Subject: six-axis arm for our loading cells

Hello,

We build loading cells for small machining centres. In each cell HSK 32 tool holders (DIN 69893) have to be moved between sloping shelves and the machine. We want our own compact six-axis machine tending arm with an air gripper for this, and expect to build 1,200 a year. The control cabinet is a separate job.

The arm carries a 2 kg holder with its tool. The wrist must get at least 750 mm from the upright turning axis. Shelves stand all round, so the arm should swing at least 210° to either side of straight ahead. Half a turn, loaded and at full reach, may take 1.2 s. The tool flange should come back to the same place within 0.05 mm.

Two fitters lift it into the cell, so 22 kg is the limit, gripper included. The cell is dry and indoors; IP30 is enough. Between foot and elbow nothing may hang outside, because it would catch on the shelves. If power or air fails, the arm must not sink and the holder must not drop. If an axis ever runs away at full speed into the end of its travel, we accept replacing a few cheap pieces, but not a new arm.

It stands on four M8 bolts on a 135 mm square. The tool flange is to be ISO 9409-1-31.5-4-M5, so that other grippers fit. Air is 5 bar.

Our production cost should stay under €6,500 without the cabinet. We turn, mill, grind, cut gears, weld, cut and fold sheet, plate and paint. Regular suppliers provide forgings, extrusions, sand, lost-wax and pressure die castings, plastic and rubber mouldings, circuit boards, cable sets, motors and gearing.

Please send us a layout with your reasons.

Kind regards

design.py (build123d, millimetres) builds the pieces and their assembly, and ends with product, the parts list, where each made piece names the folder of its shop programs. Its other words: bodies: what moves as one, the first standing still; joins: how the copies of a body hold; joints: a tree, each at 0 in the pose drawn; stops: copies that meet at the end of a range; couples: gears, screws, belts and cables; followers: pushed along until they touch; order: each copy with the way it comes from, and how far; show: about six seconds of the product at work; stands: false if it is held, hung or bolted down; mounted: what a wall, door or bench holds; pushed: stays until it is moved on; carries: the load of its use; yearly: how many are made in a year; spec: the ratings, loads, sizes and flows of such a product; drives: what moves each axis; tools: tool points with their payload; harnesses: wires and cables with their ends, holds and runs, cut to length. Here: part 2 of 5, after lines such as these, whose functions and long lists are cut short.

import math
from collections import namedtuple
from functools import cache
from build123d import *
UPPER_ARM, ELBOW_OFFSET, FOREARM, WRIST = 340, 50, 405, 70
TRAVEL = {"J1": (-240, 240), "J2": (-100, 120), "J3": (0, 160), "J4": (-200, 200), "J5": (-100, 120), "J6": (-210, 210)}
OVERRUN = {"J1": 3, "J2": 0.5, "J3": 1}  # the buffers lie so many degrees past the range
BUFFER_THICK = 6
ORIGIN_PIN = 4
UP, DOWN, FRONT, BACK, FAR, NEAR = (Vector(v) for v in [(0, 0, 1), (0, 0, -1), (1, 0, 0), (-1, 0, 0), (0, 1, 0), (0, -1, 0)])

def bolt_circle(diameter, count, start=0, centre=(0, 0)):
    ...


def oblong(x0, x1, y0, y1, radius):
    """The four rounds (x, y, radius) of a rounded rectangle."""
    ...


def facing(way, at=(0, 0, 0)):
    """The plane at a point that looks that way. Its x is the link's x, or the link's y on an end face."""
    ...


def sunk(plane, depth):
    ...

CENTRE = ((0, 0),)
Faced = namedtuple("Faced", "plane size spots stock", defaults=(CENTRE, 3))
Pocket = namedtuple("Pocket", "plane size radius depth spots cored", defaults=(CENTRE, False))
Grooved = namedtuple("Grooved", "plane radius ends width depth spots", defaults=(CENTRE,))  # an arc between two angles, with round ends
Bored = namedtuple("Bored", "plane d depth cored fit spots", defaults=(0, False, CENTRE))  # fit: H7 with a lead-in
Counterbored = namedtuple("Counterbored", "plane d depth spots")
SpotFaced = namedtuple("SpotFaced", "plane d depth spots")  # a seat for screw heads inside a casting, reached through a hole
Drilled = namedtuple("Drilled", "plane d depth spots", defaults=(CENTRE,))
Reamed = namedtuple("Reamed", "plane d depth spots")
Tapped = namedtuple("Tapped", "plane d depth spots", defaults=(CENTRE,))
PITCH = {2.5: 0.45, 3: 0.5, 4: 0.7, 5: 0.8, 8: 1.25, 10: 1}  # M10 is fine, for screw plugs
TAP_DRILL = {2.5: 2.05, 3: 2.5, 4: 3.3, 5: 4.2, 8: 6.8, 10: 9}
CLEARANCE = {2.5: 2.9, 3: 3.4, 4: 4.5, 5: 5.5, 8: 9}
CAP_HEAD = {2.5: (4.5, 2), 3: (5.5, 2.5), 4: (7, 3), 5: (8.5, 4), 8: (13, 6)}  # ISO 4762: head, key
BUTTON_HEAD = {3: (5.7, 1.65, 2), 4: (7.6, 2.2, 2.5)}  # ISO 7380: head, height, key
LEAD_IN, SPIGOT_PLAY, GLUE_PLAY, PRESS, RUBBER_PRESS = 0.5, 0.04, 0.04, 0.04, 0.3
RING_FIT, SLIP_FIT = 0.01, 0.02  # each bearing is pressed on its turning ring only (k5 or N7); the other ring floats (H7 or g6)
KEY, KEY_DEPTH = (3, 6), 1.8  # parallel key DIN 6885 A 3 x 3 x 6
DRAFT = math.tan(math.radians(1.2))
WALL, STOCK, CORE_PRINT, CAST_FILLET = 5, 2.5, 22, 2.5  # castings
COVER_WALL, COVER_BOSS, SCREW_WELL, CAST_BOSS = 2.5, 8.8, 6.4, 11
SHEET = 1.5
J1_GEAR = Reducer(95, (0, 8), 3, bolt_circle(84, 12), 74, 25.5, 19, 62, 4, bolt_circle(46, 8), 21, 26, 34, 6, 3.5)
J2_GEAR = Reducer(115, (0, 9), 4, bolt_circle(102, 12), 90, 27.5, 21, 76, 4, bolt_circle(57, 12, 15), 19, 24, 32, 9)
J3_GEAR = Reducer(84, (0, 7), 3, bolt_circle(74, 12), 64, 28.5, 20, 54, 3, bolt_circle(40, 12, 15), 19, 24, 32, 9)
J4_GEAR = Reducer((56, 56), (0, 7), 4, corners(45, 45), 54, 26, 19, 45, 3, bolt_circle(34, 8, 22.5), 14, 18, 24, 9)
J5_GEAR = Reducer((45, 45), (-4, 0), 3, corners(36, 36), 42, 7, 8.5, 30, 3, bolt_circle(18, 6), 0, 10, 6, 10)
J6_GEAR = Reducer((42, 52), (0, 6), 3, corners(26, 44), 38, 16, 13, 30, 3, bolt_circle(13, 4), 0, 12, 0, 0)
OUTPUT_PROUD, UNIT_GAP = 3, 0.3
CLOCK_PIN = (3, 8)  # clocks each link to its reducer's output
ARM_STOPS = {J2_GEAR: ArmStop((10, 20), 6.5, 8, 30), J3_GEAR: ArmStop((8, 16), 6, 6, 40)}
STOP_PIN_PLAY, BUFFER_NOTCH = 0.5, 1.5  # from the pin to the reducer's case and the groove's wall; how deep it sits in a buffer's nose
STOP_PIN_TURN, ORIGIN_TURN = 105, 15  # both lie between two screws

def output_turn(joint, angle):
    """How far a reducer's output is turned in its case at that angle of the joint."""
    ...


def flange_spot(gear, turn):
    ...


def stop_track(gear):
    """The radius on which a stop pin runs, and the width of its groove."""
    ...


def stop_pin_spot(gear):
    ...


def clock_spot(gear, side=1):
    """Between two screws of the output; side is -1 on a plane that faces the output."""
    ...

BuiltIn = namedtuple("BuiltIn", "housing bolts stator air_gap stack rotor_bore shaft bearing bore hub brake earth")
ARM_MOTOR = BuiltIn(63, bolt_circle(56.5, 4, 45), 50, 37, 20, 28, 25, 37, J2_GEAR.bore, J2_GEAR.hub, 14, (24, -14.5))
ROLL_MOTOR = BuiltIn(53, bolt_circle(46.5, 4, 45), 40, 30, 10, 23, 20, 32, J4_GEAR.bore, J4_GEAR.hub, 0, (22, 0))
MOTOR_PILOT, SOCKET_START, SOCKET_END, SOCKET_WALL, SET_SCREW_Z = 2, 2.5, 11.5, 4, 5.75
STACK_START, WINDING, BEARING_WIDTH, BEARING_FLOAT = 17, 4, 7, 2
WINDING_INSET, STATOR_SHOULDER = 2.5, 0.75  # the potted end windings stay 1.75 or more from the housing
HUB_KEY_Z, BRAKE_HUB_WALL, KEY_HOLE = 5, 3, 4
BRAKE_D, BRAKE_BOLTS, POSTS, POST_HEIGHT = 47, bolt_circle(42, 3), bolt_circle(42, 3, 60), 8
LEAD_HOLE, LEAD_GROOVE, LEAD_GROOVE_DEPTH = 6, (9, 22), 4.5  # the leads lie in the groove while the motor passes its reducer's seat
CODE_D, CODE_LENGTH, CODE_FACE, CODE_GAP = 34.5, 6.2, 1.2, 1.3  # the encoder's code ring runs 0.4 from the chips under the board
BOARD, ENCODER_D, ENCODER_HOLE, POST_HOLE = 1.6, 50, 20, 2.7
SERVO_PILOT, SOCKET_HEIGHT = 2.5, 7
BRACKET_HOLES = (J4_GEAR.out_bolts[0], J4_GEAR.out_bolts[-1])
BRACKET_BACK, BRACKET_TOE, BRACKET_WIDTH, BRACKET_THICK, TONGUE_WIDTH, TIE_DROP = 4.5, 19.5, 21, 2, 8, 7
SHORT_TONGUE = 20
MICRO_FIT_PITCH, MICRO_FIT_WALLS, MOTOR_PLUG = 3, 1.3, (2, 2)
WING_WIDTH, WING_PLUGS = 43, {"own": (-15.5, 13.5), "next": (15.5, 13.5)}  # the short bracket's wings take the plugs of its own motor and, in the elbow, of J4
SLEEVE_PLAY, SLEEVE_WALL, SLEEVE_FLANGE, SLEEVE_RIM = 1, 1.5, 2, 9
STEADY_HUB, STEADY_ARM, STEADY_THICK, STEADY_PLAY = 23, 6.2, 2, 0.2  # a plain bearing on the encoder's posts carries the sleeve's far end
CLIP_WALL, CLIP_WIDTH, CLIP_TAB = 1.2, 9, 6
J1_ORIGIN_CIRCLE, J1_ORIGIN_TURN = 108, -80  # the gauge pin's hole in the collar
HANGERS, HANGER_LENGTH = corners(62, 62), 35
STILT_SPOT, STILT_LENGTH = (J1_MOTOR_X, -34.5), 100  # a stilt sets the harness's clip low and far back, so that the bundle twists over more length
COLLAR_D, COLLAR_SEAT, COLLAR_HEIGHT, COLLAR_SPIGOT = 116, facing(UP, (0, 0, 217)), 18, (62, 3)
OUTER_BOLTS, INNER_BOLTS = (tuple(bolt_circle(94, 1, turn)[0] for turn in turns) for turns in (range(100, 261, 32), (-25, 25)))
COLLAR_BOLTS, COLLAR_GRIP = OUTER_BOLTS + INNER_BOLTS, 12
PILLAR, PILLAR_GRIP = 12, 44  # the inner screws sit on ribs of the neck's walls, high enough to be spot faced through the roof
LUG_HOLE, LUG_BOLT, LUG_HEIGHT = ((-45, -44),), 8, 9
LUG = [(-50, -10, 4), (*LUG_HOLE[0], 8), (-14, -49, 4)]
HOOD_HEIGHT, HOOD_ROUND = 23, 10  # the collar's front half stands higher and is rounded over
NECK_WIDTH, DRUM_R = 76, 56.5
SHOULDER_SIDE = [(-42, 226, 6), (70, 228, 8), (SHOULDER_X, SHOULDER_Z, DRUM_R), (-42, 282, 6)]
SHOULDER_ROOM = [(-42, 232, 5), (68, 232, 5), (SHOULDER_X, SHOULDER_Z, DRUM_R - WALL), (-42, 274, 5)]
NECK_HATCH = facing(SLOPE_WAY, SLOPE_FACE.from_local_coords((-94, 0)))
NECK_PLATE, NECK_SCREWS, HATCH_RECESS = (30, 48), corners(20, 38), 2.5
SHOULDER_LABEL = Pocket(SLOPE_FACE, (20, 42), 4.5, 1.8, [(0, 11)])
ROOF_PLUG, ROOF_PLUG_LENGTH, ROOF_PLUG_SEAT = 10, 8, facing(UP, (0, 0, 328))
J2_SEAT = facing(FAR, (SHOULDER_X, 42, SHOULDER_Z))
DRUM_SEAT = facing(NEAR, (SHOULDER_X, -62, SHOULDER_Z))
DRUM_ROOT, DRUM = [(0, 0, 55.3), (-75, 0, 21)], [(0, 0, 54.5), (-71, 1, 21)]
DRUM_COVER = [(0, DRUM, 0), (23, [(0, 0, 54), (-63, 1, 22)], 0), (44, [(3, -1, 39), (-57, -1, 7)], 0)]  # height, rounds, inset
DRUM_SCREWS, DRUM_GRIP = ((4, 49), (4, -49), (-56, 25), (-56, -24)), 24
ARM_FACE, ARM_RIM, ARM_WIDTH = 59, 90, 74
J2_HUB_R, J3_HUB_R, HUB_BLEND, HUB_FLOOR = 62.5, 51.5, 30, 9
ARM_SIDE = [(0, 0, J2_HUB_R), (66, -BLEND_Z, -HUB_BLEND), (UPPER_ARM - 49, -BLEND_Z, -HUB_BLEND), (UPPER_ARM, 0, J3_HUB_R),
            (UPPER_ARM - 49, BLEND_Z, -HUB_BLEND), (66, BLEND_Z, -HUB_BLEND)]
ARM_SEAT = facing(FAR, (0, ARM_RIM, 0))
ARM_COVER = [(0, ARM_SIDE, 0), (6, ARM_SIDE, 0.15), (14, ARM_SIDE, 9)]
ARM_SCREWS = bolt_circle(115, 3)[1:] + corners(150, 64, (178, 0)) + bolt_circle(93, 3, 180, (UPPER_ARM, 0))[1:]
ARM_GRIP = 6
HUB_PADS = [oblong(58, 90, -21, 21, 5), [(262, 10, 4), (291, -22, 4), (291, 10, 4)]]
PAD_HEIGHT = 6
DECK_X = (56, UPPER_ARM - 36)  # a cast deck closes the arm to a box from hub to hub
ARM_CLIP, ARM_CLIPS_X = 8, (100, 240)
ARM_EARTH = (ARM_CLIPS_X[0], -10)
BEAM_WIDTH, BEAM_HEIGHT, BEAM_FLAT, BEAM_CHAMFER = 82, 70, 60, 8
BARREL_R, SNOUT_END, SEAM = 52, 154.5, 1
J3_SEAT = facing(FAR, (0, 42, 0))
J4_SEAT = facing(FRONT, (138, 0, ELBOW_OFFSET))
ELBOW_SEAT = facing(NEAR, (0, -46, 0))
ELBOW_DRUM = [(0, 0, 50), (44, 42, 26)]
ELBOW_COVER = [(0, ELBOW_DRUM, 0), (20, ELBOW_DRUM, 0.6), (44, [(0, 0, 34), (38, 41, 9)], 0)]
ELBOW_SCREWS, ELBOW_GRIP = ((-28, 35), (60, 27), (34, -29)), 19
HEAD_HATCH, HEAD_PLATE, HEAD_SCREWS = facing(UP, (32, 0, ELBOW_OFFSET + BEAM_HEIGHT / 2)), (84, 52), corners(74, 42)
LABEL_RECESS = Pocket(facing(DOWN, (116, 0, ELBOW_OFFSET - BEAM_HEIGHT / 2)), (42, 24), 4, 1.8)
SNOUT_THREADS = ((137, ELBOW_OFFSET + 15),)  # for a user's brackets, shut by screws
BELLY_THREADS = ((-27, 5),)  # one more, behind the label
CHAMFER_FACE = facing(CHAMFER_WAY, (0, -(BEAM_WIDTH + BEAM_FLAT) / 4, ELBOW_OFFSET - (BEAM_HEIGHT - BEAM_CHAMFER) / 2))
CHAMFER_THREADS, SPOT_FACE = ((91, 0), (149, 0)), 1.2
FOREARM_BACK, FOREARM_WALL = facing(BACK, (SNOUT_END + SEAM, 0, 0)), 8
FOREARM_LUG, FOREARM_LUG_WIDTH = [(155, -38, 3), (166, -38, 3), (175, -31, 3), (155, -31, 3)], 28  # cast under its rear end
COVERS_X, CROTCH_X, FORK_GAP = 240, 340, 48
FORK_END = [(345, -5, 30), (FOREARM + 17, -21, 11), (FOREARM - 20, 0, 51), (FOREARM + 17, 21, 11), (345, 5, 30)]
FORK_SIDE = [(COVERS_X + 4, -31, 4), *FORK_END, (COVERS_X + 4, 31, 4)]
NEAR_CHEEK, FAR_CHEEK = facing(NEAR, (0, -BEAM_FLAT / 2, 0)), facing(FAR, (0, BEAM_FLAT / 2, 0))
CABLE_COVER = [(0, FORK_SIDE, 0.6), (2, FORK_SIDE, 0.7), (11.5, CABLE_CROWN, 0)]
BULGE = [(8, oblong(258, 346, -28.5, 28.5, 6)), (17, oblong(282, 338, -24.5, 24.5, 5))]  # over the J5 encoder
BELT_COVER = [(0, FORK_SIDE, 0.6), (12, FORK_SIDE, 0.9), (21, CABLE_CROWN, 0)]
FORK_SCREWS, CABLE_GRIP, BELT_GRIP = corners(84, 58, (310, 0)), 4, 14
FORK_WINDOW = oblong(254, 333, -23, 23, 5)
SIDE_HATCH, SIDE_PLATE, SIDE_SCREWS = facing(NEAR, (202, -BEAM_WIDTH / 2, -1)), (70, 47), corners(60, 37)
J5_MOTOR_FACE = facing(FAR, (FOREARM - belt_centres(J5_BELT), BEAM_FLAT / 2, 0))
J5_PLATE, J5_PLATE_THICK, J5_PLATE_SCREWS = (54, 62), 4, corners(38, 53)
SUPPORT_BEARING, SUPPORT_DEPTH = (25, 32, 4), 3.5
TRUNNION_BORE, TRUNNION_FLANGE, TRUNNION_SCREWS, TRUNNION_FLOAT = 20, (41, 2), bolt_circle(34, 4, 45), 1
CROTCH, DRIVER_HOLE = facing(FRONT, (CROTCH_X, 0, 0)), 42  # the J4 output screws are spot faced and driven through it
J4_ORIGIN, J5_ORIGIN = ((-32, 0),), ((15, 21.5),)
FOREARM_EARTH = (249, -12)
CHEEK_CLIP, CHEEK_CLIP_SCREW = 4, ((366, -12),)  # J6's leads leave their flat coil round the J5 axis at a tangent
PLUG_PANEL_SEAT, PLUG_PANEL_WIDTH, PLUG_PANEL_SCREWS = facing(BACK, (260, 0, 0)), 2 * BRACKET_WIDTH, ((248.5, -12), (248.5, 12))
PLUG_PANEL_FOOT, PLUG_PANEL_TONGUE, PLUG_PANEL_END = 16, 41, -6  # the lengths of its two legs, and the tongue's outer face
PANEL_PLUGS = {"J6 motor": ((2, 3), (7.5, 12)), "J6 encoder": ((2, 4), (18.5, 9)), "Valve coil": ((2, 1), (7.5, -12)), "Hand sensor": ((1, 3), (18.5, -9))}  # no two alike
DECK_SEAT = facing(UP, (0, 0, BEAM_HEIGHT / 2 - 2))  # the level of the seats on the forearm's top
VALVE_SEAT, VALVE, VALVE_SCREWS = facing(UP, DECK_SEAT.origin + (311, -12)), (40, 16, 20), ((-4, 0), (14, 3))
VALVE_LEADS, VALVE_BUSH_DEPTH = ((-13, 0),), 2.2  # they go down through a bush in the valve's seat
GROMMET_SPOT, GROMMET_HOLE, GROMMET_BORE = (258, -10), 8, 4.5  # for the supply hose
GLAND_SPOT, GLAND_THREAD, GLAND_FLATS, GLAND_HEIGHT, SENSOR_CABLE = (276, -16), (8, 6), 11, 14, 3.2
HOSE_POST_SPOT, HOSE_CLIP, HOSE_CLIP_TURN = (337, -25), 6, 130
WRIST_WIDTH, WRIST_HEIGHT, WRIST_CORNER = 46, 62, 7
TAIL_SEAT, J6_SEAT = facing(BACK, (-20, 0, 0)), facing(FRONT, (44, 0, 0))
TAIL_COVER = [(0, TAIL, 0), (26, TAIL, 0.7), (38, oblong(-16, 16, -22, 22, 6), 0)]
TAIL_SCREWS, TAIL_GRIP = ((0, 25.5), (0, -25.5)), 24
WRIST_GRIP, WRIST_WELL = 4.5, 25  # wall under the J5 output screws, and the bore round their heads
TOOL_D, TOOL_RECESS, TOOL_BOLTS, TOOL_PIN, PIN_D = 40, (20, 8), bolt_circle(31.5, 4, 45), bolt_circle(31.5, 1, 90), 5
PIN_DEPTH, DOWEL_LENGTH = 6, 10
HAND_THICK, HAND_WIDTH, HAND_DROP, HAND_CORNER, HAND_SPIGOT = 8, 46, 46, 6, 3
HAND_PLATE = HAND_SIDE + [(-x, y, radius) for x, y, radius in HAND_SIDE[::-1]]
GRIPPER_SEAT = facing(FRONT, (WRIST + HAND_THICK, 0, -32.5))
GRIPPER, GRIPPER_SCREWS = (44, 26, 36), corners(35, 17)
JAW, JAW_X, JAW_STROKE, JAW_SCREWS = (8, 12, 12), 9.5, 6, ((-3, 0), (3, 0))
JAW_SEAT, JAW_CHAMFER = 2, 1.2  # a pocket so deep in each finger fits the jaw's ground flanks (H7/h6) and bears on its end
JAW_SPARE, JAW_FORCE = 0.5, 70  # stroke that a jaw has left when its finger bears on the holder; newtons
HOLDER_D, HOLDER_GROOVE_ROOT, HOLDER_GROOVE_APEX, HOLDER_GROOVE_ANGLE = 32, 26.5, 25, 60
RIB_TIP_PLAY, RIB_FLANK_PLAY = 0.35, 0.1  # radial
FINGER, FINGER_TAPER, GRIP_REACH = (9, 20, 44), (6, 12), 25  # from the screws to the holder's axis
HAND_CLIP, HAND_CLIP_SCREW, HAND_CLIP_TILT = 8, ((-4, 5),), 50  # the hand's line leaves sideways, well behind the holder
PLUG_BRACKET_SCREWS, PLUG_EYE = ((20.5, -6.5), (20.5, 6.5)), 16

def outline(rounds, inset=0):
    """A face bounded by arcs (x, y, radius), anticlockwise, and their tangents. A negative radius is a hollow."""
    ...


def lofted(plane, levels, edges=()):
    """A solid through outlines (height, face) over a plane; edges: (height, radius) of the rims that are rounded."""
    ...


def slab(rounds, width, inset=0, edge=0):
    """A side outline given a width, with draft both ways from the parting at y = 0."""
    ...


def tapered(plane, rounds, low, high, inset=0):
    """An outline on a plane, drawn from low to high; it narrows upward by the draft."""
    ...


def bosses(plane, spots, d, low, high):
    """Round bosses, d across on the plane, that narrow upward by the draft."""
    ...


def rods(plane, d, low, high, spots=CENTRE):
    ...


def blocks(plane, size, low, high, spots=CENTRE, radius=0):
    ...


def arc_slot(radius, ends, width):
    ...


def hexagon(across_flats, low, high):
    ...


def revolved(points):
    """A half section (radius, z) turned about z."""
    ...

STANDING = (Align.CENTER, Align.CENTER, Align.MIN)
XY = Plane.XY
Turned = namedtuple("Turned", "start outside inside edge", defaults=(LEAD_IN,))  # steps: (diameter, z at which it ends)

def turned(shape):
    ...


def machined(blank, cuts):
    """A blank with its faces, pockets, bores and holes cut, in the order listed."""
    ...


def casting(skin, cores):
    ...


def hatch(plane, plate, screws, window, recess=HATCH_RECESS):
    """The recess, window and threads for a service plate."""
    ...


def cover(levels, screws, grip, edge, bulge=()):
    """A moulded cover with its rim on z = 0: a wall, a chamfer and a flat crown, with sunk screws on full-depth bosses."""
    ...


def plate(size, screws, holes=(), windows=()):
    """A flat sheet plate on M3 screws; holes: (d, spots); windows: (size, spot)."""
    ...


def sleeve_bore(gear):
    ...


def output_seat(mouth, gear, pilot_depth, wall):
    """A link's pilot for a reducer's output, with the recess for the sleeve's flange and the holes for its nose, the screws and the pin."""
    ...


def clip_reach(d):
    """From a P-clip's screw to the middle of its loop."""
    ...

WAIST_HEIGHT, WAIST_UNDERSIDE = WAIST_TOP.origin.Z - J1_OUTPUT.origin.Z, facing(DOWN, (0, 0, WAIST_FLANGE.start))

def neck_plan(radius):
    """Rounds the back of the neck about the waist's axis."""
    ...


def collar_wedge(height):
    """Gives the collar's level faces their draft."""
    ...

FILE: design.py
@cache
def shoulder_skin():
    with BuildPart() as neck:
        add(slab(SHOULDER_SIDE, NECK_WIDTH, edge=2.5))
        add(neck_plan(NECK_WIDTH / 2 + 0.5), mode=Mode.INTERSECT)
    with BuildPart() as collar:
        add(rods(COLLAR_SEAT, COLLAR_D, -2 * STOCK, COLLAR_HEIGHT + 1))
        chamfer(collar.edges().sort_by(Axis.Z)[-1], 5)
        add(collar_wedge(COLLAR_HEIGHT), mode=Mode.INTERSECT)
    with BuildPart() as hood:
        add(rods(COLLAR_SEAT, COLLAR_D, 0, HOOD_HEIGHT))
        fillet(hood.edges().sort_by(Axis.Z)[-1], HOOD_ROUND)
        add(slab(oblong(0, COLLAR_D, COLLAR_SEAT.origin.Z + 1, COLLAR_SEAT.origin.Z + HOOD_HEIGHT - 0.1, 5), COLLAR_D + 10), mode=Mode.INTERSECT)
    with BuildPart() as lug:
        add(lofted(COLLAR_SEAT, [(z, outline(LUG)) for z in (-2 * STOCK, COLLAR_HEIGHT)]))
        add(collar_wedge(LUG_HEIGHT), mode=Mode.INTERSECT)
    with BuildPart() as skin:
        add(neck.part)
        add(collar.part)
        fillet([edge for edge in skin.edges(Select.NEW) if edge.bounding_box().min.Z > COLLAR_SEAT.origin.Z + COLLAR_HEIGHT - 1], CAST_FILLET)
        add([hood.part, lug.part])
        add(lofted(DRUM_SEAT, [(-28, outline(DRUM_ROOT)), (STOCK, outline(DRUM))]))
        add(bosses(J2_SEAT, CENTRE, 2 * DRUM_R - 2.6, -7, STOCK))
    return skin.part


def gear_core(seat, gear):
    return bosses(seat, CENTRE, gear.body - 2 * STOCK, -22, CORE_PRINT)


def screw_bosses(seat, screws):
    return rods(seat, CAST_BOSS, -14, STOCK - 0.5, screws)


@cache
def shoulder_cores():
    with BuildPart() as core:
        add(slab(SHOULDER_ROOM, NECK_WIDTH - 2 * WALL, edge=3))
        add(neck_plan(NECK_WIDTH / 2 + 0.5 - WALL), mode=Mode.INTERSECT)
        add(rods(J2_SEAT, 2 * DRUM_R, -14, 0), mode=Mode.SUBTRACT)
        for x, y in INNER_BOLTS:
            extrude(COLLAR_SEAT * outline([(x, y, PILLAR / 2), (x, 2 * y, PILLAR / 2 + 0.5)]), PILLAR_GRIP + STOCK, dir=UP, mode=Mode.SUBTRACT)
        add(rods(ROOF_PLUG_SEAT, ROOF_PLUG + 6, -ROOF_PLUG_LENGTH, WALL, INNER_BOLTS), mode=Mode.SUBTRACT)
        add(gear_core(J2_SEAT, J2_GEAR))
        add(tapered(DRUM_SEAT, DRUM, -34, CORE_PRINT, WALL))
        add(screw_bosses(DRUM_SEAT, DRUM_SCREWS), mode=Mode.SUBTRACT)
        add(rods(COLLAR_SEAT, COLLAR_SPIGOT[0] - 2 * STOCK, -CORE_PRINT, COLLAR_HEIGHT))
    return [core.part]


COLLAR_UNDERSIDE = facing(DOWN, COLLAR_SEAT.origin)
SHOULDER_CUTS = [
    Faced(COLLAR_UNDERSIDE, (COLLAR_D + 4, COLLAR_D + 4)),
    Bored(COLLAR_UNDERSIDE, COLLAR_SPIGOT[0], COLLAR_SPIGOT[1] + 1, cored=COLLAR_SPIGOT[0] - 2 * STOCK, fit=True),
    Drilled(COLLAR_UNDERSIDE, CLEARANCE[5], COLLAR_HEIGHT + 1, OUTER_BOLTS),
    Drilled(COLLAR_UNDERSIDE, CLEARANCE[5], PILLAR_GRIP + STOCK + 1, INNER_BOLTS),
    Drilled(COLLAR_UNDERSIDE, CLEARANCE[ORIGIN_PIN], HOOD_HEIGHT, bolt_circle(J1_ORIGIN_CIRCLE, 1, -J1_ORIGIN_TURN)),
    Tapped(COLLAR_UNDERSIDE, LUG_BOLT, LUG_HEIGHT + 2, [(x, -y) for x, y in LUG_HOLE]),
    Faced(J2_SEAT, (2 * DRUM_R, 2 * DRUM_R - 2)),
    Bored(J2_SEAT, J2_GEAR.body, 15, cored=J2_GEAR.body - 2 * STOCK, fit=True),
    Tapped(J2_SEAT, 4, 9, J2_GEAR.bolts),
    Faced(DRUM_SEAT, (152, 2 * DRUM_R), [(-19, 0)]),
    Tapped(DRUM_SEAT, 3, 8, DRUM_SCREWS),
    Counterbored(COLLAR_SEAT.offset(COLLAR_HEIGHT + 1), 10, COLLAR_HEIGHT + 1 - COLLAR_GRIP, OUTER_BOLTS),
    *hatch(NECK_HATCH, NECK_PLATE, NECK_SCREWS, (22, 30)),
    SHOULDER_LABEL,
    Counterbored(ROOF_PLUG_SEAT.offset(7), ROOF_PLUG + 1, 7, INNER_BOLTS),
    Tapped(ROOF_PLUG_SEAT, ROOF_PLUG, ROOF_PLUG_LENGTH + 3, INNER_BOLTS),
    SpotFaced(COLLAR_SEAT.offset(PILLAR_GRIP + STOCK), TAP_DRILL[ROOF_PLUG] - 0.2, STOCK, INNER_BOLTS),
]


def make_shoulder():
    return machined(casting(shoulder_skin(), shoulder_cores()), SHOULDER_CUTS)


def make_drum_cover():
    return cover(DRUM_COVER, DRUM_SCREWS, DRUM_GRIP, 3)


# ================================================================ upper arm
Hub = namedtuple("Hub", "joint x radius gear seat_y")
HUBS = [Hub("J2", 0, J2_HUB_R, J2_GEAR, J2_SEAT.origin.Y), Hub("J3", UPPER_ARM, J3_HUB_R, J3_GEAR, J3_SEAT.origin.Y)]
ARM_CLIP_SCREWS = tuple((x, clip_reach(ARM_CLIP)) for x in ARM_CLIPS_X)


def skirt_face(hub):
    """The edge of the skirt that hides a reducer's flange."""
    return facing(NEAR, (hub.x, hub.seat_y + SEAM, 0))


def hub_floor(hub):
    return facing(FAR, (hub.x, hub.seat_y + hub.gear.face + HUB_FLOOR, 0))


def skirt_depth(gear):
    return gear.rim[1] + gear.screw


def stop_groove(hub):
    """The stop pin's way, and a buffer's seat at each end of it."""
    stop, (radius, width) = ARM_STOPS[hub.gear], stop_track(hub.gear)
    first, last = sorted(output_turn(hub.joint, end) - STOP_PIN_TURN for end in TRAVEL[hub.joint])
    beyond = OVERRUN[hub.joint] + stop.span
    return Grooved(sunk(skirt_face(hub), skirt_depth(hub.gear)), radius, (first - beyond, last + beyond), width, stop.depth)


def arm_buffer(gear):
    """A curved bar along the groove's greased outer wall. Its round tail is glued in the groove's end, and the pin strikes the notch in its nose."""
    stop, (radius, width) = ARM_STOPS[gear], stop_track(gear)
    with BuildPart() as buffer:
        with BuildSketch():
            add(arc_slot(radius, (0, stop.span), width - GLUE_PLAY))
            Circle(radius + width / 2 - stop.width, mode=Mode.SUBTRACT)
            split(bisect_by=facing(FAR, (0, stop.pin[0] / 2 - BUFFER_NOTCH, 0)))
            with Locations((radius, 0)):
                Circle(stop.pin[0] / 2, mode=Mode.SUBTRACT)
        extrude(amount=BUFFER_THICK)
    return buffer.part


def make_j2_buffer():
    return arm_buffer(J2_GEAR)


def make_j3_buffer():
    return arm_buffer(J3_GEAR)


@cache
def upper_arm_skin():
    rim, depth = facing(NEAR, ARM_SEAT.origin), ARM_RIM - ARM_FACE
    with BuildPart() as skin:
        add(lofted(rim, [(h, outline(ARM_SIDE, h * DRAFT)) for h in (-STOCK, depth)], [(depth, 3)]))
        for pad in HUB_PADS:
            add(lofted(rim, [(depth - 1, outline(pad, -1.5)), (depth + PAD_HEIGHT, outline(pad))], [(depth + PAD_HEIGHT, 1)]))
            fillet(skin.edges(Select.NEW), CAST_FILLET)
        for hub in HUBS:
            hollow = facing(FAR, skirt_face(hub).origin)
            add(bosses(skirt_face(hub), CENTRE, 2 * hub.radius - 2.6, -21, STOCK))
            add(bosses(hollow, CENTRE, hub.gear.flange - 3, -2 * STOCK, skirt_depth(hub.gear) - 2), mode=Mode.SUBTRACT)
            add(bosses(hollow, CENTRE, hub.gear.output - 4, 0, hub.gear.face - 3), mode=Mode.SUBTRACT)
    return skin.part


@cache
def upper_arm_cores():
    rim, depth = facing(NEAR, ARM_SEAT.origin), ARM_RIM - ARM_FACE - WALL
    with BuildPart() as core:
        add(lofted(rim, [(h, outline(ARM_SIDE, WALL + abs(h + STOCK) * DRAFT)) for h in (-CORE_PRINT, -STOCK, depth)], [(depth, 3)]))
        for hub in HUBS:
            add(bosses(hub_floor(hub), CENTRE, hub.gear.output + 6, -HUB_FLOOR, 2), mode=Mode.SUBTRACT)
            add(bosses(sunk(hub_floor(hub), 3), CENTRE, 2 * hub.radius + 10, -HUB_FLOOR, 0), mode=Mode.SUBTRACT)
        add(rods(ARM_SEAT, CAST_BOSS, -depth - 1, STOCK - 0.5, ARM_SCREWS), mode=Mode.SUBTRACT)
        add(blocks(ARM_SEAT, (DECK_X[1] - DECK_X[0], 2 * J2_HUB_R), -WALL, STOCK, [(sum(DECK_X) / 2, 0)]), mode=Mode.SUBTRACT)
    return [core.part]


def hub_cuts(hub):
    mouth, gear = skirt_face(hub), hub.gear
    pilot = gear.face - SEAM - 2
    return [Faced(mouth, (2 * hub.radius, 2 * hub.radius)), Bored(mouth, gear.flange + 1.5, skirt_depth(gear), cored=gear.output - 6),
            Bored(sunk(mouth, skirt_depth(gear)), gear.body + 4, pilot - skirt_depth(gear), cored=gear.output - 6), stop_groove(hub),
            Reamed(sunk(mouth, skirt_depth(gear)), ORIGIN_PIN, 17, flange_spot(gear, -ORIGIN_TURN)),
            *output_seat(sunk(mouth, pilot), gear, 2, HUB_FLOOR)]


UPPER_ARM_CUTS = [
    Faced(ARM_SEAT, (UPPER_ARM + 2 * J2_HUB_R + 4, 2 * J2_HUB_R + 4), [(UPPER_ARM / 2, 0)]),
    *[Bored(hub_floor(hub).offset(STOCK), hub.gear.output + 8, STOCK) for hub in HUBS],
    Tapped(ARM_SEAT, 3, 8, (*ARM_SCREWS, *ARM_CLIP_SCREWS, ARM_EARTH)),
    *hub_cuts(HUBS[0]),
    *hub_cuts(HUBS[1]),
]


def make_upper_arm():
    return machined(casting(upper_arm_skin(), upper_arm_cores()), UPPER_ARM_CUTS)


def make_upper_arm_cover():
    return cover(ARM_COVER, ARM_SCREWS, ARM_GRIP, 2)


# ================================================================ elbow
def beam(side, inset=0):
    """The chamfered section of elbow and forearm; side(grown) is the side outline with its square ends pushed out so far."""
    flat, full = BEAM_FLAT / 2 - inset / 3, BEAM_WIDTH / 2 - inset
    bevel = BEAM_CHAMFER - inset / 2
    levels = [(-full, bevel), (-flat, 0), (0, 0), (flat, 0), (full, bevel)]
    return lofted(Plane.XZ, [(y, outline(side(0.95 * cut), inset + cut + min(abs(y), flat) * DRAFT)) for y, cut in levels])


def elbow_side(nose):
    low, high = ELBOW_OFFSET - BEAM_HEIGHT / 2, ELBOW_OFFSET + BEAM_HEIGHT / 2
    return [(0, 0, BARREL_R), (72, low - 12, -12), (nose - 3, low + 3, 3), (nose - 3, high - 3, 3), (-15, high - 26, 26)]


@cache
def elbow_skin():
    with BuildPart() as skin:
        add(beam(lambda grown: elbow_side(SNOUT_END + 4 + grown)))
        add(tapered(ELBOW_SEAT, ELBOW_DRUM, -18, STOCK))
        add(bosses(J3_SEAT, CENTRE, 2 * BARREL_R - 5, -14, STOCK))
    return skin.part


@cache
def elbow_cores():
    with BuildPart() as core:
        add(beam(lambda grown: elbow_side(J4_SEAT.origin.X - 9 + grown), WALL))
        add(rods(J3_SEAT, J3_GEAR.flange + 2, -12, 0), mode=Mode.SUBTRACT)
        add(blocks(HEAD_HATCH, (HEAD_PLATE[0] + 8, BEAM_WIDTH), -8, 0), mode=Mode.SUBTRACT)
        add(gear_core(J3_SEAT, J3_GEAR))
        add(tapered(ELBOW_SEAT, ELBOW_DRUM, -22, CORE_PRINT, WALL))
        add(screw_bosses(ELBOW_SEAT, ELBOW_SCREWS), mode=Mode.SUBTRACT)
        add(rods(J4_SEAT, J4_GEAR.body - 2 * STOCK, -22, 2 * CORE_PRINT))
    return [core.part]


SNOUT_FACE, SNOUT_SIDE = facing(FRONT, (SNOUT_END, 0, ELBOW_OFFSET)), facing(NEAR, (0, -BEAM_WIDTH / 2, 0))
ELBOW_CUTS = [
    Faced(J3_SEAT, (2 * BARREL_R, 2 * BARREL_R)),
    Bored(J3_SEAT, J3_GEAR.body, 13, cored=J3_GEAR.body - 2 * STOCK, fit=True),
    Tapped(J3_SEAT, 3, 8, J3_GEAR.bolts),
    Faced(ELBOW_SEAT, (124, 122), [(10, 9)]),
    Tapped(ELBOW_SEAT, 3, 8, ELBOW_SCREWS),
    Tapped(SNOUT_SIDE, 3, 5, SNOUT_THREADS),
    Faced(SNOUT_FACE, (BEAM_WIDTH + 4, BEAM_HEIGHT + 4), stock=4.5),
    Pocket(SNOUT_FACE, (J4_GEAR.flange[0] + 1.5, J4_GEAR.flange[1] + 1.5), 6.5, SNOUT_END - J4_SEAT.origin.X),
    Bored(J4_SEAT, J4_GEAR.body, 15.5, cored=J4_GEAR.body - 2 * STOCK, fit=True),
    Tapped(J4_SEAT, 4, 10.5, J4_GEAR.bolts),
    Reamed(SNOUT_FACE, ORIGIN_PIN, 6, J4_ORIGIN),
    *hatch(HEAD_HATCH, HEAD_PLATE, HEAD_SCREWS, (64, 40)),
    LABEL_RECESS,
    Counterbored(LABEL_RECESS.plane, 7, SPOT_FACE, BELLY_THREADS),
    Tapped(sunk(LABEL_RECESS.plane, SPOT_FACE), 3, 5, BELLY_THREADS),
    Counterbored(CHAMFER_FACE, 7, SPOT_FACE, CHAMFER_THREADS),
    Tapped(sunk(CHAMFER_FACE, SPOT_FACE), 3, 5, CHAMFER_THREADS),
]


def make_elbow():
    return machined(casting(elbow_skin(), elbow_cores()), ELBOW_CUTS)


def make_elbow_cover():
    return cover(ELBOW_COVER, ELBOW_SCREWS, ELBOW_GRIP, 3)


def make_neck_plate():
    return plate(NECK_PLATE, NECK_SCREWS)


def make_head_plate():
    return plate(HEAD_PLATE, HEAD_SCREWS)


def make_side_plate():
    return plate(SIDE_PLATE, SIDE_SCREWS)


# ================================================================ forearm
J4_PILOT = J4_SEAT.origin.X + J4_GEAR.face - FOREARM_BACK.origin.X
FOREARM_FLOOR = facing(FRONT, (FOREARM_BACK.origin.X + J4_PILOT + FOREARM_WALL, 0, 0))
J5_AXIS, J5_NEAR = ((FOREARM, 0),), facing(NEAR, (FOREARM, -BEAM_FLAT / 2, 0))


@cache
def forearm_skin():
    back, half = FOREARM_BACK.origin.X - 4, BEAM_HEIGHT / 2
    with BuildPart() as skin:
        add(beam(lambda grown: oblong(back - grown, COVERS_X + 3 + grown, -half, half, 3)))
        add(slab([(COVERS_X - 20, 4 - half, 4), *FORK_END, (COVERS_X - 20, half - 4, 4)], BEAM_FLAT))
        add(slab(FORK_SIDE, BEAM_FLAT + 4))
        add(slab(FOREARM_LUG, FOREARM_LUG_WIDTH))
    return skin.part


@cache
def forearm_cores():
    half, floor = BEAM_HEIGHT / 2, FOREARM_FLOOR.origin.X
    with BuildPart() as core:
        add(beam(lambda grown: oblong(floor - 20 - grown, COVERS_X + grown, -half, half, 3), WALL + 1.5))
        split(bisect_by=FOREARM_FLOOR)
        add(rods(FOREARM_FLOOR, DRIVER_HOLE + 4, 0, STOCK), mode=Mode.SUBTRACT)
        add(slab(oblong(COVERS_X - 25, CROTCH_X - 6, WALL + 1 - half, half - WALL - 2, 5), BEAM_FLAT - 14, edge=3))
        add(slab(FORK_WINDOW, BEAM_FLAT + 2 * CORE_PRINT))
    gap = slab(oblong(CROTCH_X + 5, FOREARM + 55, -half - 15, half + 15, 5), FORK_GAP - 2 * STOCK)
    return [core.part, gap]


FORK_LENGTH = FOREARM + 40 - COVERS_X

FOREARM_CUTS = [
    Faced(FAR_CHEEK, (FORK_LENGTH, BEAM_HEIGHT + 4), [(COVERS_X + FORK_LENGTH / 2, 0)], 12),
    Bored(FAR_CHEEK, J5_GEAR.body, 9, fit=True, spots=J5_AXIS),
    Tapped(FAR_CHEEK, 3, 10, [(FOREARM + x, y) for x, y in J5_GEAR.bolts]),
    Tapped(J5_MOTOR_FACE, 3, 9, J5_PLATE_SCREWS),
    Tapped(FAR_CHEEK, 3, 7, FORK_SCREWS),
    Tapped(FAR_CHEEK, 3, 9, PLUG_PANEL_SCREWS),
    Faced(NEAR_CHEEK, (FORK_LENGTH, BEAM_HEIGHT + 4), [(COVERS_X + FORK_LENGTH / 2, 0)], 12),
    Bored(J5_NEAR, SUPPORT_BEARING[0] + TRUNNION_FLOAT, 9),
    Tapped(J5_NEAR, 3, 8, TRUNNION_SCREWS),
    Reamed(J5_NEAR, ORIGIN_PIN, 9, J5_ORIGIN),
    Tapped(NEAR_CHEEK, 3, 7, FORK_SCREWS),
    Tapped(NEAR_CHEEK, 3, 8, (*CHEEK_CLIP_SCREW, FOREARM_EARTH)),
    *hatch(SIDE_HATCH, SIDE_PLATE, SIDE_SCREWS, (51, 40), SHEET),
    Pocket(facing(UP, (CROTCH_X + 60, 0, BEAM_HEIGHT / 2 + 1)), (120, FORK_GAP), 10.5, BEAM_HEIGHT + 1, cored=True),
    Pocket(VALVE_SEAT.offset(STOCK), (VALVE[0] + 4, VALVE[1] + 4), 4.5, STOCK),
    Tapped(VALVE_SEAT, 3, 7, VALVE_SCREWS),
    Bored(VALVE_SEAT, LEAD_HOLE + 4, VALVE_BUSH_DEPTH, spots=VALVE_LEADS),
    Drilled(sunk(VALVE_SEAT, VALVE_BUSH_DEPTH), LEAD_HOLE, 4, VALVE_LEADS),
    Bored(DECK_SEAT.offset(STOCK), GROMMET_HOLE + 6, STOCK, spots=(GROMMET_SPOT, GLAND_SPOT)),
    Bored(DECK_SEAT.offset(STOCK), 11, STOCK, spots=[HOSE_POST_SPOT]),
    Drilled(DECK_SEAT, GROMMET_HOLE, 6, [GROMMET_SPOT]),
    Tapped(DECK_SEAT, GLAND_THREAD[0], 9, [GLAND_SPOT]),
    Tapped(DECK_SEAT, 3, 7, [HOSE_POST_SPOT]),
    Counterbored(CROTCH.offset(11), DRIVER_HOLE + 4, 11, CENTRE),
    Counterbored(CROTCH.offset(11), DRIVER_HOLE, 20, CENTRE),
    SpotFaced(FOREARM_FLOOR.offset(STOCK), DRIVER_HOLE - 1, STOCK, CENTRE),
    Faced(FOREARM_BACK, (BEAM_WIDTH + 4, BEAM_HEIGHT + 16), stock=4.5),
    *output_seat(FOREARM_BACK, J4_GEAR, J4_PILOT, FOREARM_WALL),
    Reamed(FOREARM_BACK, ORIGIN_PIN, J4_PILOT + FOREARM_WALL + 0.5, J4_ORIGIN),
]


def make_forearm():
    return machined(casting(forearm_skin(), forearm_cores()), FOREARM_CUTS)


def make_cable_cover():
    return cover(CABLE_COVER, FORK_SCREWS, CABLE_GRIP, 1, BULGE)


def make_belt_cover():
    return cover(BELT_COVER, FORK_SCREWS, BELT_GRIP, 1)


# ================================================================ wrist and hand
WRIST_NEAR, WRIST_FAR = facing(NEAR, NEAR * (WRIST_WIDTH / 2)), facing(FAR, FAR * (WRIST_WIDTH / 2))
J5_PILOT = WRIST_WIDTH / 2 - (BEAM_FLAT / 2 - J5_GEAR.face)
WRIST_LENGTH = J6_SEAT.origin.X - TAIL_SEAT.origin.X
WRIST_CUTS = [
    Faced(TAIL_SEAT, (WRIST_WIDTH + 2, WRIST_HEIGHT + 2)),
    Pocket(TAIL_SEAT, (32, 34), 6.5, WRIST_LENGTH - J6_GEAR.depth - 1, [(-2, 0)]),  # wider on the side where the wires come in
    Tapped(TAIL_SEAT, 3, 8, TAIL_SCREWS),
    Faced(J6_SEAT, (WRIST_WIDTH + 2, WRIST_HEIGHT + 2)),
    Bored(J6_SEAT, J6_GEAR.body, J6_GEAR.depth + 2, fit=True),
    Tapped(J6_SEAT, 3, 8, J6_GEAR.bolts),
    Bored(WRIST_NEAR, WRIST_WELL, WRIST_WIDTH - J5_PILOT - WRIST_GRIP),
    Bored(WRIST_NEAR, SUPPORT_BEARING[1] - 2.5, 6, cored=WRIST_WELL),
    Bored(WRIST_NEAR, SUPPORT_BEARING[1] - RING_FIT, SUPPORT_DEPTH, cored=SUPPORT_BEARING[1] - 2.5, fit=True),
    Reamed(WRIST_NEAR, ORIGIN_PIN, 6, J5_ORIGIN),
    Bored(WRIST_FAR, J5_GEAR.output, J5_PILOT, fit=True),
    Drilled(sunk(WRIST_FAR, J5_PILOT), CLEARANCE[3], WRIST_GRIP + 1, J5_GEAR.out_bolts),
    Reamed(sunk(WRIST_FAR, J5_PILOT), CLOCK_PIN[0], WRIST_GRIP + 0.5, clock_spot(J5_GEAR, -1)),
]


def make_wrist_body():
    return machined(blocks(J6_SEAT, (WRIST_WIDTH, WRIST_HEIGHT), -WRIST_LENGTH, 0, radius=WRIST_CORNER), WRIST_CUTS)


def make_wrist_cover():
    return cover(TAIL_COVER, TAIL_SCREWS, TAIL_GRIP, 3)


TRUNNION = Turned((WRIST_WIDTH - BEAM_FLAT) / 2 - SUPPORT_DEPTH, [(SUPPORT_BEARING[0] - SLIP_FIT, 0), TRUNNION_FLANGE], [(TRUNNION_BORE, TRUNNION_FLANGE[1])])
TRUNNION_CUTS = [Drilled(XY.offset(TRUNNION_FLANGE[1]), CLEARANCE[3], TRUNNION_FLANGE[1] + 0.5, TRUNNION_SCREWS)]


def make_trunnion():
    return machined(turned(TRUNNION), TRUNNION_CUTS)


TOOL_LENGTH = WRIST - J6_SEAT.origin.X - J6_GEAR.face
TOOL_FLANGE = Turned(-TOOL_LENGTH - 2, [(TOOL_D, 0)], [(J6_GEAR.output, -TOOL_LENGTH), (6, -TOOL_RECESS[1]), (TOOL_RECESS[0], 0)])
TOOL_FLANGE_CUTS = [Tapped(XY, 5, 8.5, TOOL_BOLTS), Reamed(XY, PIN_D, PIN_DEPTH, TOOL_PIN),
                    Drilled(sunk(XY, TOOL_RECESS[1]), CLEARANCE[3], TOOL_LENGTH - TOOL_RECESS[1] + 0.5, J6_GEAR.out_bolts),
                    Reamed(sunk(XY, TOOL_RECESS[1]), CLOCK_PIN[0], TOOL_LENGTH - TOOL_RECESS[1] + 0.5, clock_spot(J6_GEAR))]


def make_tool_flange():
    return machined(turned(TOOL_FLANGE), TOOL_FLANGE_CUTS)


HAND_GRIP, GRIPPER_GRIP = 3, 4.5
HAND_GRIPPER_HOLES = tuple((x, -y - GRIPPER_SEAT.origin.Z) for x, y in GRIPPER_SCREWS)
HAND_PLATE_CUTS = [
    Drilled(XY.offset(HAND_THICK), CLEARANCE[5], HAND_THICK + 0.5, TOOL_BOLTS),
    Counterbored(XY.offset(HAND_THICK), 9.5, HAND_THICK - HAND_GRIP, TOOL_BOLTS),
    Reamed(facing(DOWN), PIN_D, DOWEL_LENGTH - PIN_DEPTH + 0.5, [(x, -y) for x, y in TOOL_PIN]),  # blind, so that the dowel is shut in
    Drilled(facing(DOWN), CLEARANCE[3], HAND_THICK + 0.5, HAND_GRIPPER_HOLES),
    Counterbored(facing(DOWN), 6, HAND_THICK - GRIPPER_GRIP, HAND_GRIPPER_HOLES),
    Tapped(XY.offset(HAND_THICK), 3, 6.5, HAND_CLIP_SCREW),
    Tapped(facing(NEAR, (0, -HAND_DROP, HAND_THICK / 2)), 3, 6, [(y, 0) for _, y in PLUG_BRACKET_SCREWS]),
]


def make_hand_plate():
    with BuildPart() as hand:
        extrude(outline(HAND_PLATE), HAND_THICK, dir=UP)
        add(rods(XY, TOOL_RECESS[0] - SPIGOT_PLAY, -HAND_SPIGOT, 0))
        chamfer(hand.edges().sort_by(Axis.Z)[0], LEAD_IN)
    return machined(hand.part, HAND_PLATE_CUTS)


# A finger has its inner face on x = 0, reaches along y, and is as high as z.
FINGER_HEEL = JAW[2] / 2
FINGER_INSIDE = facing(BACK)
FINGER_POCKET = Pocket(FINGER_INSIDE, (JAW[2] + 4, JAW[1] + RING_FIT), 1.75, JAW_SEAT, [(-2, 0)])  # open at the heel
FINGER_HOLES = Drilled(sunk(FINGER_INSIDE, JAW_SEAT), CLEARANCE[3], FINGER[0] - JAW_SEAT + 0.5, [(y, x) for x, y in JAW_SCREWS])
HOLDER_AXIS = (JAW_SEAT - JAW_X - JAW_SPARE - JAW[0] / 2, GRIP_REACH)
# The rib's upper flank (radius, z), from its root to its tip.
RIB_FLANK = [(r, (r - HOLDER_GROOVE_APEX / 2 - RIB_FLANK_PLAY) * math.tan(math.radians(HOLDER_GROOVE_ANGLE / 2))) for r in (HOLDER_D / 2, HOLDER_GROOVE_ROOT / 2 + RIB_TIP_PLAY)]


def finger_outline():
    """At the height of the rib."""
    thick, heel = FINGER[0], 1 - FINGER_HEEL
    tip = heel + FINGER[2]
    with BuildSketch() as sketch:
        Polygon((0, heel), (thick, heel), (thick, tip - FINGER_TAPER[1]), (thick - FINGER_TAPER[0], tip), (0, tip), align=None)
        fillet(sketch.vertices(), 1)
        with Locations(HOLDER_AXIS):
            Circle(RIB_FLANK[1][0], mode=Mode.SUBTRACT)
    return sketch.face()


def make_finger():
    flange = revolved([(0, RIB_FLANK[1][1]), *RIB_FLANK[::-1], (HOLDER_D / 2, FINGER[1]), (0, FINGER[1])])
    with BuildPart() as finger:
        extrude(finger_outline(), FINGER[1] / 2, both=True)
        with Locations(HOLDER_AXIS), Locations(XY, facing(DOWN)):
            add(flange, mode=Mode.SUBTRACT)
    return machined(finger.part, [FINGER_POCKET, FINGER_HOLES])


# ================================================================ built-in motors, sleeves and brackets
def bearing_z(motor):
    return STACK_START + motor.stack + WINDING + 2


def motor_length(motor):
    return bearing_z(motor) + BEARING_WIDTH + BEARING_FLOAT


def board_z(motor):
    return motor_length(motor) + motor.brake + POST_HEIGHT


def lead_hole(motor):
    return facing(FAR, (0, motor.housing / 2, bearing_z(motor) - 2.5))


def housing_shape(motor):
    end = motor_length(motor)
    return Turned(0, [(motor.housing, end)], [(motor.stator, STACK_START + motor.stack), (motor.stator - 2 * STATOR_SHOULDER, bearing_z(motor)), (motor.bearing, end)])


MOTOR_CABLE_R = 43


def housing_cuts(motor):
    back = XY.offset(motor_length(motor))
    bracket = [(MOTOR_CABLE_R - x, y) for x, y in BRACKET_HOLES if motor.brake]
    return [Drilled(back, CLEARANCE[3], motor_length(motor) / 2, motor.bolts), Tapped(back, 2.5, 7, BRAKE_BOLTS if motor.brake else POSTS),
            Tapped(back, 3, 7, [motor.earth, *bracket]), Drilled(facing(DOWN), CLEARANCE[3], motor_length(motor) / 2 + 0.2, motor.bolts),
            Pocket(lead_hole(motor), LEAD_GROOVE, 4, LEAD_GROOVE_DEPTH, [(0, (LEAD_GROOVE[0] - LEAD_GROOVE[1]) / 2)]),
            Drilled(sunk(lead_hole(motor), LEAD_GROOVE_DEPTH), LEAD_HOLE, 4.5),
            Drilled(facing(FAR, (0, motor.housing / 2, SET_SCREW_Z)), KEY_HOLE, (motor.housing - motor.stator) / 2 + 0.5)]


def code_z(motor):
    return board_z(motor) - CODE_GAP


def shaft_shape(motor):
    """The reducer's input locates the shaft; the outer ring of its rear bearing floats in the housing."""
    end = code_z(motor) - CODE_FACE
    return Turned(SOCKET_START, [(motor.hub + 2 * SOCKET_WALL, SOCKET_END), (motor.rotor_bore + 3, STACK_START - 1), (motor.rotor_bore - GLUE_PLAY, bearing_z(motor)),
                                 (motor.shaft + RING_FIT, bearing_z(motor) + BEARING_WIDTH), (motor.shaft - SLIP_FIT, end)],
                  [(motor.hub, J2_GEAR.hub_length), (motor.bore, end)], 0.4)


def hub_key_seat(motor):
    return facing(NEAR, (0, KEY_DEPTH - motor.hub / 2, HUB_KEY_Z))


def set_screw_seat(motor):
    return facing(FAR, (0, motor.hub / 2 + SOCKET_WALL, SET_SCREW_Z))


BRAKE_KEY_SEAT = facing(FAR, (0, ARM_MOTOR.shaft / 2 - KEY_DEPTH, motor_length(ARM_MOTOR) + ARM_MOTOR.brake / 2))
SOCKET_MOUTH, KEYWAY = facing(DOWN, (0, 0, SOCKET_START)), tuple(size + SLIP_FIT for size in KEY)


def shaft_cuts(motor):
    """Keys carry the torque from brake and rotor to the reducer; the set screw holds the shaft endwise."""
    return [Pocket(SOCKET_MOUTH, KEYWAY, 1.25, KEY[1], [(0, motor.hub / 2 - 0.5)]), Tapped(set_screw_seat(motor), 3, SOCKET_WALL + 1.5),
            *[Pocket(BRAKE_KEY_SEAT.offset(KEY_DEPTH), KEYWAY, KEY[0] / 2, KEY_DEPTH)] * bool(motor.brake)]


def make_arm_motor_housing():
    return machined(turned(housing_shape(ARM_MOTOR)), housing_cuts(ARM_MOTOR))


def make_roll_motor_housing():
    return machined(turned(housing_shape(ROLL_MOTOR)), housing_cuts(ROLL_MOTOR))


def make_arm_rotor_shaft():
    return machined(turned(shaft_shape(ARM_MOTOR)), shaft_cuts(ARM_MOTOR))


def make_roll_rotor_shaft():
    return machined(turned(shaft_shape(ROLL_MOTOR)), shaft_cuts(ROLL_MOTOR))


def make_encoder_board():
    with BuildPart() as board:
        with BuildSketch():
            Circle(ENCODER_D / 2)
            Circle(ENCODER_HOLE / 2, mode=Mode.SUBTRACT)
            with Locations(*POSTS):
                Circle(POST_HOLE / 2, mode=Mode.SUBTRACT)
        extrude(amount=BOARD)
    return board.part


def sleeve_shape(gear, nose, beyond):
    """Its flange lies on the reducer's output, its nose lines the hole in the next link, and it ends so far behind the reducer's back."""
    return Turned(-gear.face - gear.depth - beyond, [(gear.bore - SLEEVE_PLAY, 0), (gear.bore + SLEEVE_RIM, SLEEVE_FLANGE), (gear.bore - SLEEVE_PLAY, nose)],
                  [(sleeve_bore(gear), nose)], 0.3)


WAIST_SLEEVE = sleeve_shape(J1_GEAR, WAIST_HEIGHT, 23.5)
ARM_SLEEVE = sleeve_shape(J2_GEAR, HUB_FLOOR + 1, board_z(ARM_MOTOR) + BOARD + STEADY_THICK + 0.9)
ROLL_SLEEVE = sleeve_shape(J4_GEAR, FOREARM_WALL, board_z(ROLL_MOTOR) + BOARD + STEADY_THICK + 0.9)


def make_waist_sleeve():
    return turned(WAIST_SLEEVE)


def make_arm_sleeve():
    return turned(ARM_SLEEVE)


def make_roll_sleeve():
    return turned(ROLL_SLEEVE)


def steady(gear):
    top = facing(DOWN)
    with BuildPart() as spider:
        add(bosses(XY, CENTRE, STEADY_HUB, 0, STEADY_THICK))
        add([tapered(XY, [(0, 0, STEADY_ARM / 2), (x, y, STEADY_ARM / 2)], 0, STEADY_THICK) for x, y in POSTS])
        add([bosses(top, CENTRE, gear.bore - SLEEVE_PLAY + STEADY_PLAY, -STEADY_THICK, 0), bosses(top, POSTS, POST_HOLE, -STEADY_THICK, 0)], mode=Mode.SUBTRACT)
    return spider.part


def make_arm_steady():
    return steady(J2_GEAR)


def make_roll_steady():
    return steady(J4_GEAR)


TONGUE_ROOT, WING_ROOT, TIE_NOTCH = 9, 7, (1, 4)


def tongue_edge(height):
    """One side (y, z) of a bracket's tongue, which tapers to a notch for a cable tie."""
    (deep, long), half = TIE_NOTCH, TONGUE_WIDTH / 2
    notch = height - TIE_DROP - long / 2
    return [(BRACKET_WIDTH / 2, TONGUE_ROOT), (half, notch - BRACKET_THICK), (half, notch), (half - deep, notch), (half - deep, notch + long), (half, notch + long), (half, height)]


def plug_window(poles):
    return tuple(count * MICRO_FIT_PITCH + MICRO_FIT_WALLS for count in poles)


# eyes: heights of the holes in the tongue; windows: (size, spot) in it
Angle = namedtuple("Angle", "edge toe holes eyes windows", defaults=(BRACKET_TOE, BRACKET_HOLES, (), ()))
TIE_SLOTS = [((2 * TIE_NOTCH[0], TIE_NOTCH[1]), (side * TONGUE_WIDTH / 2, SHORT_TONGUE - TIE_DROP)) for side in (-1, 1)]
SHORT_BRACKET = Angle([(BRACKET_WIDTH / 2, WING_ROOT), (WING_WIDTH / 2, WING_ROOT), (WING_WIDTH / 2, SHORT_TONGUE)],
                      windows=TIE_SLOTS + [(plug_window(MOTOR_PLUG), spot) for spot in WING_PLUGS.values()])
PLUG_BRACKET = Angle([(BRACKET_WIDTH / 2, TONGUE_ROOT), (CLIP_WIDTH / 2, PLUG_EYE + 5)], PLUG_BRACKET_SCREWS[0][0] + HAND_THICK / 2, PLUG_BRACKET_SCREWS, [PLUG_EYE])


def tongue_face(shape):
    """A bracket's tongue, seen flat: x across it, y up from the foot's underside."""
    edge = [(BRACKET_WIDTH / 2, 0), *shape.edge]
    with BuildSketch() as tongue:
        Polygon(*edge, *[(-y, z) for y, z in edge[::-1]], align=None)
        for z in shape.eyes:
            with Locations((0, z)):
                Circle(CLEARANCE[3] / 2, mode=Mode.SUBTRACT)
        for size, spot in shape.windows:
            with Locations(spot):
                Rectangle(*size, mode=Mode.SUBTRACT)
    return tongue.face()


def angle_bracket(shape):
    front, height = BRACKET_BACK + BRACKET_THICK, shape.edge[-1][1]
    with BuildPart() as bracket:
        with BuildSketch(Plane.XZ) as section:
            Polygon((BRACKET_BACK, 0), (shape.toe, 0), (shape.toe, BRACKET_THICK), (front, BRACKET_THICK), (front, height), (BRACKET_BACK, height), align=None)
            fillet(section.vertices().sort_by_distance((front, BRACKET_THICK))[0], BRACKET_THICK)
            fillet(section.vertices().sort_by_distance((BRACKET_BACK, 0))[0], 2 * BRACKET_THICK)
        extrude(amount=WING_WIDTH, both=True)
        extrude(Plane.YZ * tongue_face(shape), shape.toe, dir=FRONT, mode=Mode.INTERSECT)
        add(rods(XY, CLEARANCE[3], 0, BRACKET_THICK, shape.holes), mode=Mode.SUBTRACT)
    return bracket.part


PANEL_TONGUE = Angle(tongue_edge(PLUG_PANEL_TONGUE))
PANEL_FOOT_HOLES = [(across, PLUG_PANEL_SEAT.origin.X - x) for x, across in PLUG_PANEL_SCREWS]


def make_plug_panel():
    """Its web lies on z = 0, with the foot toward +x and the tongue toward -x."""
    thick, end, cheek = BRACKET_THICK, PLUG_PANEL_END, BEAM_FLAT / 2
    tongue = Plane.YZ.offset(end)
    with BuildPart() as panel:
        with BuildSketch(Plane.XZ) as section:
            Polygon((end, 0), (cheek + thick, 0), (cheek + thick, PLUG_PANEL_FOOT), (cheek, PLUG_PANEL_FOOT), (cheek, thick),
                    (end + thick, thick), (end + thick, PLUG_PANEL_TONGUE), (end, PLUG_PANEL_TONGUE), align=None)
            fillet(section.vertices().group_by(Axis.Y)[1], thick)
            fillet(section.vertices().group_by(Axis.Y)[0], 2 * thick)
        extrude(amount=PLUG_PANEL_WIDTH / 2, both=True)
        with BuildSketch(tongue):
            Rectangle(PLUG_PANEL_WIDTH, 2 * PLUG_PANEL_TONGUE)
            add(tongue_face(PANEL_TONGUE), mode=Mode.SUBTRACT)
        extrude(amount=3 * thick, mode=Mode.SUBTRACT)
        add(rods(Plane.YZ.offset(cheek), CLEARANCE[3], 0, thick, PANEL_FOOT_HOLES), mode=Mode.SUBTRACT)
        add([blocks(XY, plug_window(poles), 0, thick, [spot]) for poles, spot in PANEL_PLUGS.values()], mode=Mode.SUBTRACT)
    return panel.part


def make_short_cable_bracket():
    return angle_bracket(SHORT_BRACKET)


def make_plug_bracket():
    return angle_bracket(PLUG_BRACKET)


# ================================================================ standard parts and bought units
def tube(outer, inner, low, high):
    return revolved([(inner / 2, low), (outer / 2, low), (outer / 2, high), (inner / 2, high)])


def thread(d, plane, depth, spots=CENTRE, male=False, pitch=None):
    return [{"male": male, "d": d, "pitch": pitch or PITCH[d], "from": list(plane.from_local_coords((x, y, 0))),
             "to": list(plane.from_local_coords((x, y, -depth)))} for x, y in spots]


def shank(d, length):
    return [(0, -length), (0.38 * d, -length), (d / 2, 0.12 * d - length), (d / 2, 0)]


@cache
def make_cap_screw(d, length):
    head, key = CAP_HEAD[d]
    with BuildPart() as screw:
        add(revolved([*shank(d, length), (head / 2, 0), (head / 2, 0.9 * d), (head / 2 - 0.1 * d, d), (0, d)]))
        add(hexagon(key, 0.45 * d, d), mode=Mode.SUBTRACT)
    return screw.part


@cache
def make_button_screw(d, length):
    head, height, key = BUTTON_HEAD[d]
    with BuildPart() as screw:
        with BuildSketch(Plane.XZ):
            with BuildLine():
                Polyline((0.65 * key, height), (0, height), *shank(d, length), (head / 2, 0), (head / 2, 0.15 * height))
                RadiusArc((head / 2, 0.15 * height), (0.65 * key, height), -0.6 * head)
            make_face()
        revolve(axis=Axis.Z)
        add(hexagon(key, 0.35 * height, height), mode=Mode.SUBTRACT)
    return screw.part


SET_SCREW_LENGTH, CLINCH_LENGTH, SHAFT_FLAT = 4, 8, 0.5


def make_set_screw(d=3, length=SET_SCREW_LENGTH):
    with BuildPart() as screw:
        add(revolved([*shank(d, length), (0, 0)]))
        add(hexagon(d / 2, -0.4 * length, 0), mode=Mode.SUBTRACT)
    return screw.part


def make_key():
    with BuildPart() as key:
        with BuildSketch():
            SlotOverall(KEY[1], KEY[0], rotation=90)
        extrude(amount=KEY[0])
    return key.part


def make_nut(d, across_flats, height):
    with BuildPart() as nut:
        add(hexagon(across_flats, 0, height))
        Hole(d / 2)
    return nut.part


EARTH_WASHER = {3: (6, 3.2, 0.4), 4: (8, 4.3, 0.5)}  # DIN 6797 A


def make_earth_washer(d):
    outside, bore, thickness = EARTH_WASHER[d]
    with BuildPart() as washer:
        add(tube(outside, bore, 0, thickness))
        with PolarLocations(outside / 2, 8):
            Box(d / 2, d / 4, 4 * thickness, mode=Mode.SUBTRACT)
    return washer.part


def make_dowel(d, length):
    with BuildPart() as pin:
        Cylinder(d / 2, length, align=STANDING)
        chamfer(pin.edges().filter_by(GeomType.CIRCLE), LEAD_IN)
    return pin.part


Standoff = namedtuple("Standoff", "d length stud socket across_flats")
HANGER, STILT, POST = Standoff(4, HANGER_LENGTH, 8, 9, 7), Standoff(4, STILT_LENGTH, 6, 9, 7), Standoff(2.5, POST_HEIGHT, 6, 5.5, 4.5)
HOSE_POST = Standoff(3, 10, 6, 7, 5.5)


def make_standoff(size):
    with BuildPart() as standoff:
        add([hexagon(size.across_flats, 0, size.length), rods(XY, size.d, -size.stud, 0)])
        add(rods(XY, size.d, size.length - size.socket, size.length), mode=Mode.SUBTRACT)
    return standoff.part


def make_inner_ring(bore, outside, width):
    return tube(bore + (outside - bore) * 0.32, bore, 0, width)


def make_outer_ring(bore, outside, width):
    shield, rim = (bore + (outside - bore) * 0.32) / 2 + 0.03, outside / 2 - (outside - bore) * 0.16
    return revolved([(shield, 0.3), (rim, 0.3), (rim, 0), (outside / 2, 0), (outside / 2, width), (rim, width), (rim, width - 0.3), (shield, width - 0.3)])


OUTPUT_THREAD, MOTOR_THREAD, PULLEY_THREAD = 7.6, 9, 4.5


def output_low(gear):
    return max(gear.face - 14, 0.5)


def motor_seat(gear, turn=0):
    """The reducer's back, looking away from it."""
    return Plane(facing(DOWN, (0, 0, -gear.depth)).location * Rot(0, 0, turn))


def make_reducer_housing(gear, motor=None, turn=0):
    """Circular spline and outer race of the crossed roller bearing."""
    back = motor_seat(gear, turn)
    with BuildPart() as case:
        add(rods(XY, gear.body, -gear.depth, gear.face - OUTPUT_PROUD))
        chamfer(case.edges().filter_by(GeomType.CIRCLE), 0.4)
        add(blocks(XY, gear.flange, *gear.rim, radius=6) if isinstance(gear.flange, tuple) else rods(XY, gear.flange, *gear.rim))
        add(rods(XY, CLEARANCE[gear.screw], *gear.rim, gear.bolts), mode=Mode.SUBTRACT)
        if gear.well:
            add(rods(XY.offset(gear.rim[1]), SCREW_WELL, -gear.well, 0, gear.bolts), mode=Mode.SUBTRACT)
        if gear in ARM_STOPS:
            add(rods(XY, ARM_STOPS[gear].pin[0], *gear.rim, stop_pin_spot(gear)), mode=Mode.SUBTRACT)
            add(rods(XY, ORIGIN_PIN, *gear.rim, flange_spot(gear, ORIGIN_TURN - 90)), mode=Mode.SUBTRACT)
        if isinstance(motor, BuiltIn):
            add(back.location * tube(motor.stator, motor.stator - 6, 0, MOTOR_PILOT))
            add(rods(back, 3, -MOTOR_THREAD, 0, motor.bolts), mode=Mode.SUBTRACT)
        elif motor:
            add(rods(back, motor.pilot, -SERVO_PILOT - UNIT_GAP, 0), mode=Mode.SUBTRACT)
            add(rods(XY.offset(-gear.depth), motor.screw, 0, MOTOR_THREAD, motor.bolts), mode=Mode.SUBTRACT)
        add(rods(XY, gear.output + 2 * UNIT_GAP, output_low(gear) - UNIT_GAP, gear.face), mode=Mode.SUBTRACT)
        Hole(gear.shaft / 2 + UNIT_GAP)
    return case.part


def make_reducer_output(gear):
    """Flexspline and inner race."""
    with BuildPart() as output:
        add(rods(XY, gear.output, output_low(gear), gear.face))
        chamfer(output.edges().filter_by(GeomType.CIRCLE), 0.4)
        add(rods(XY.offset(gear.face), gear.out_screw, -OUTPUT_THREAD, 0, gear.out_bolts), mode=Mode.SUBTRACT)
        add(rods(XY.offset(gear.face), CLOCK_PIN[0], -CLOCK_PIN[1] / 2, 0, clock_spot(gear)), mode=Mode.SUBTRACT)
        if gear.bore:
            Hole(gear.shaft / 2 + UNIT_GAP)
    return output.part


def flatted(d, low, high, start):
    """A shaft with a flat toward +y, from start to its upper or lower end."""
    with BuildPart() as shaft:
        add(rods(XY, d, low, high))
        add(blocks(XY, (d, d), *((start, high) if start > 0 else (low, start)), [(0, d - SHAFT_FLAT)]), mode=Mode.SUBTRACT)
    return shaft.part
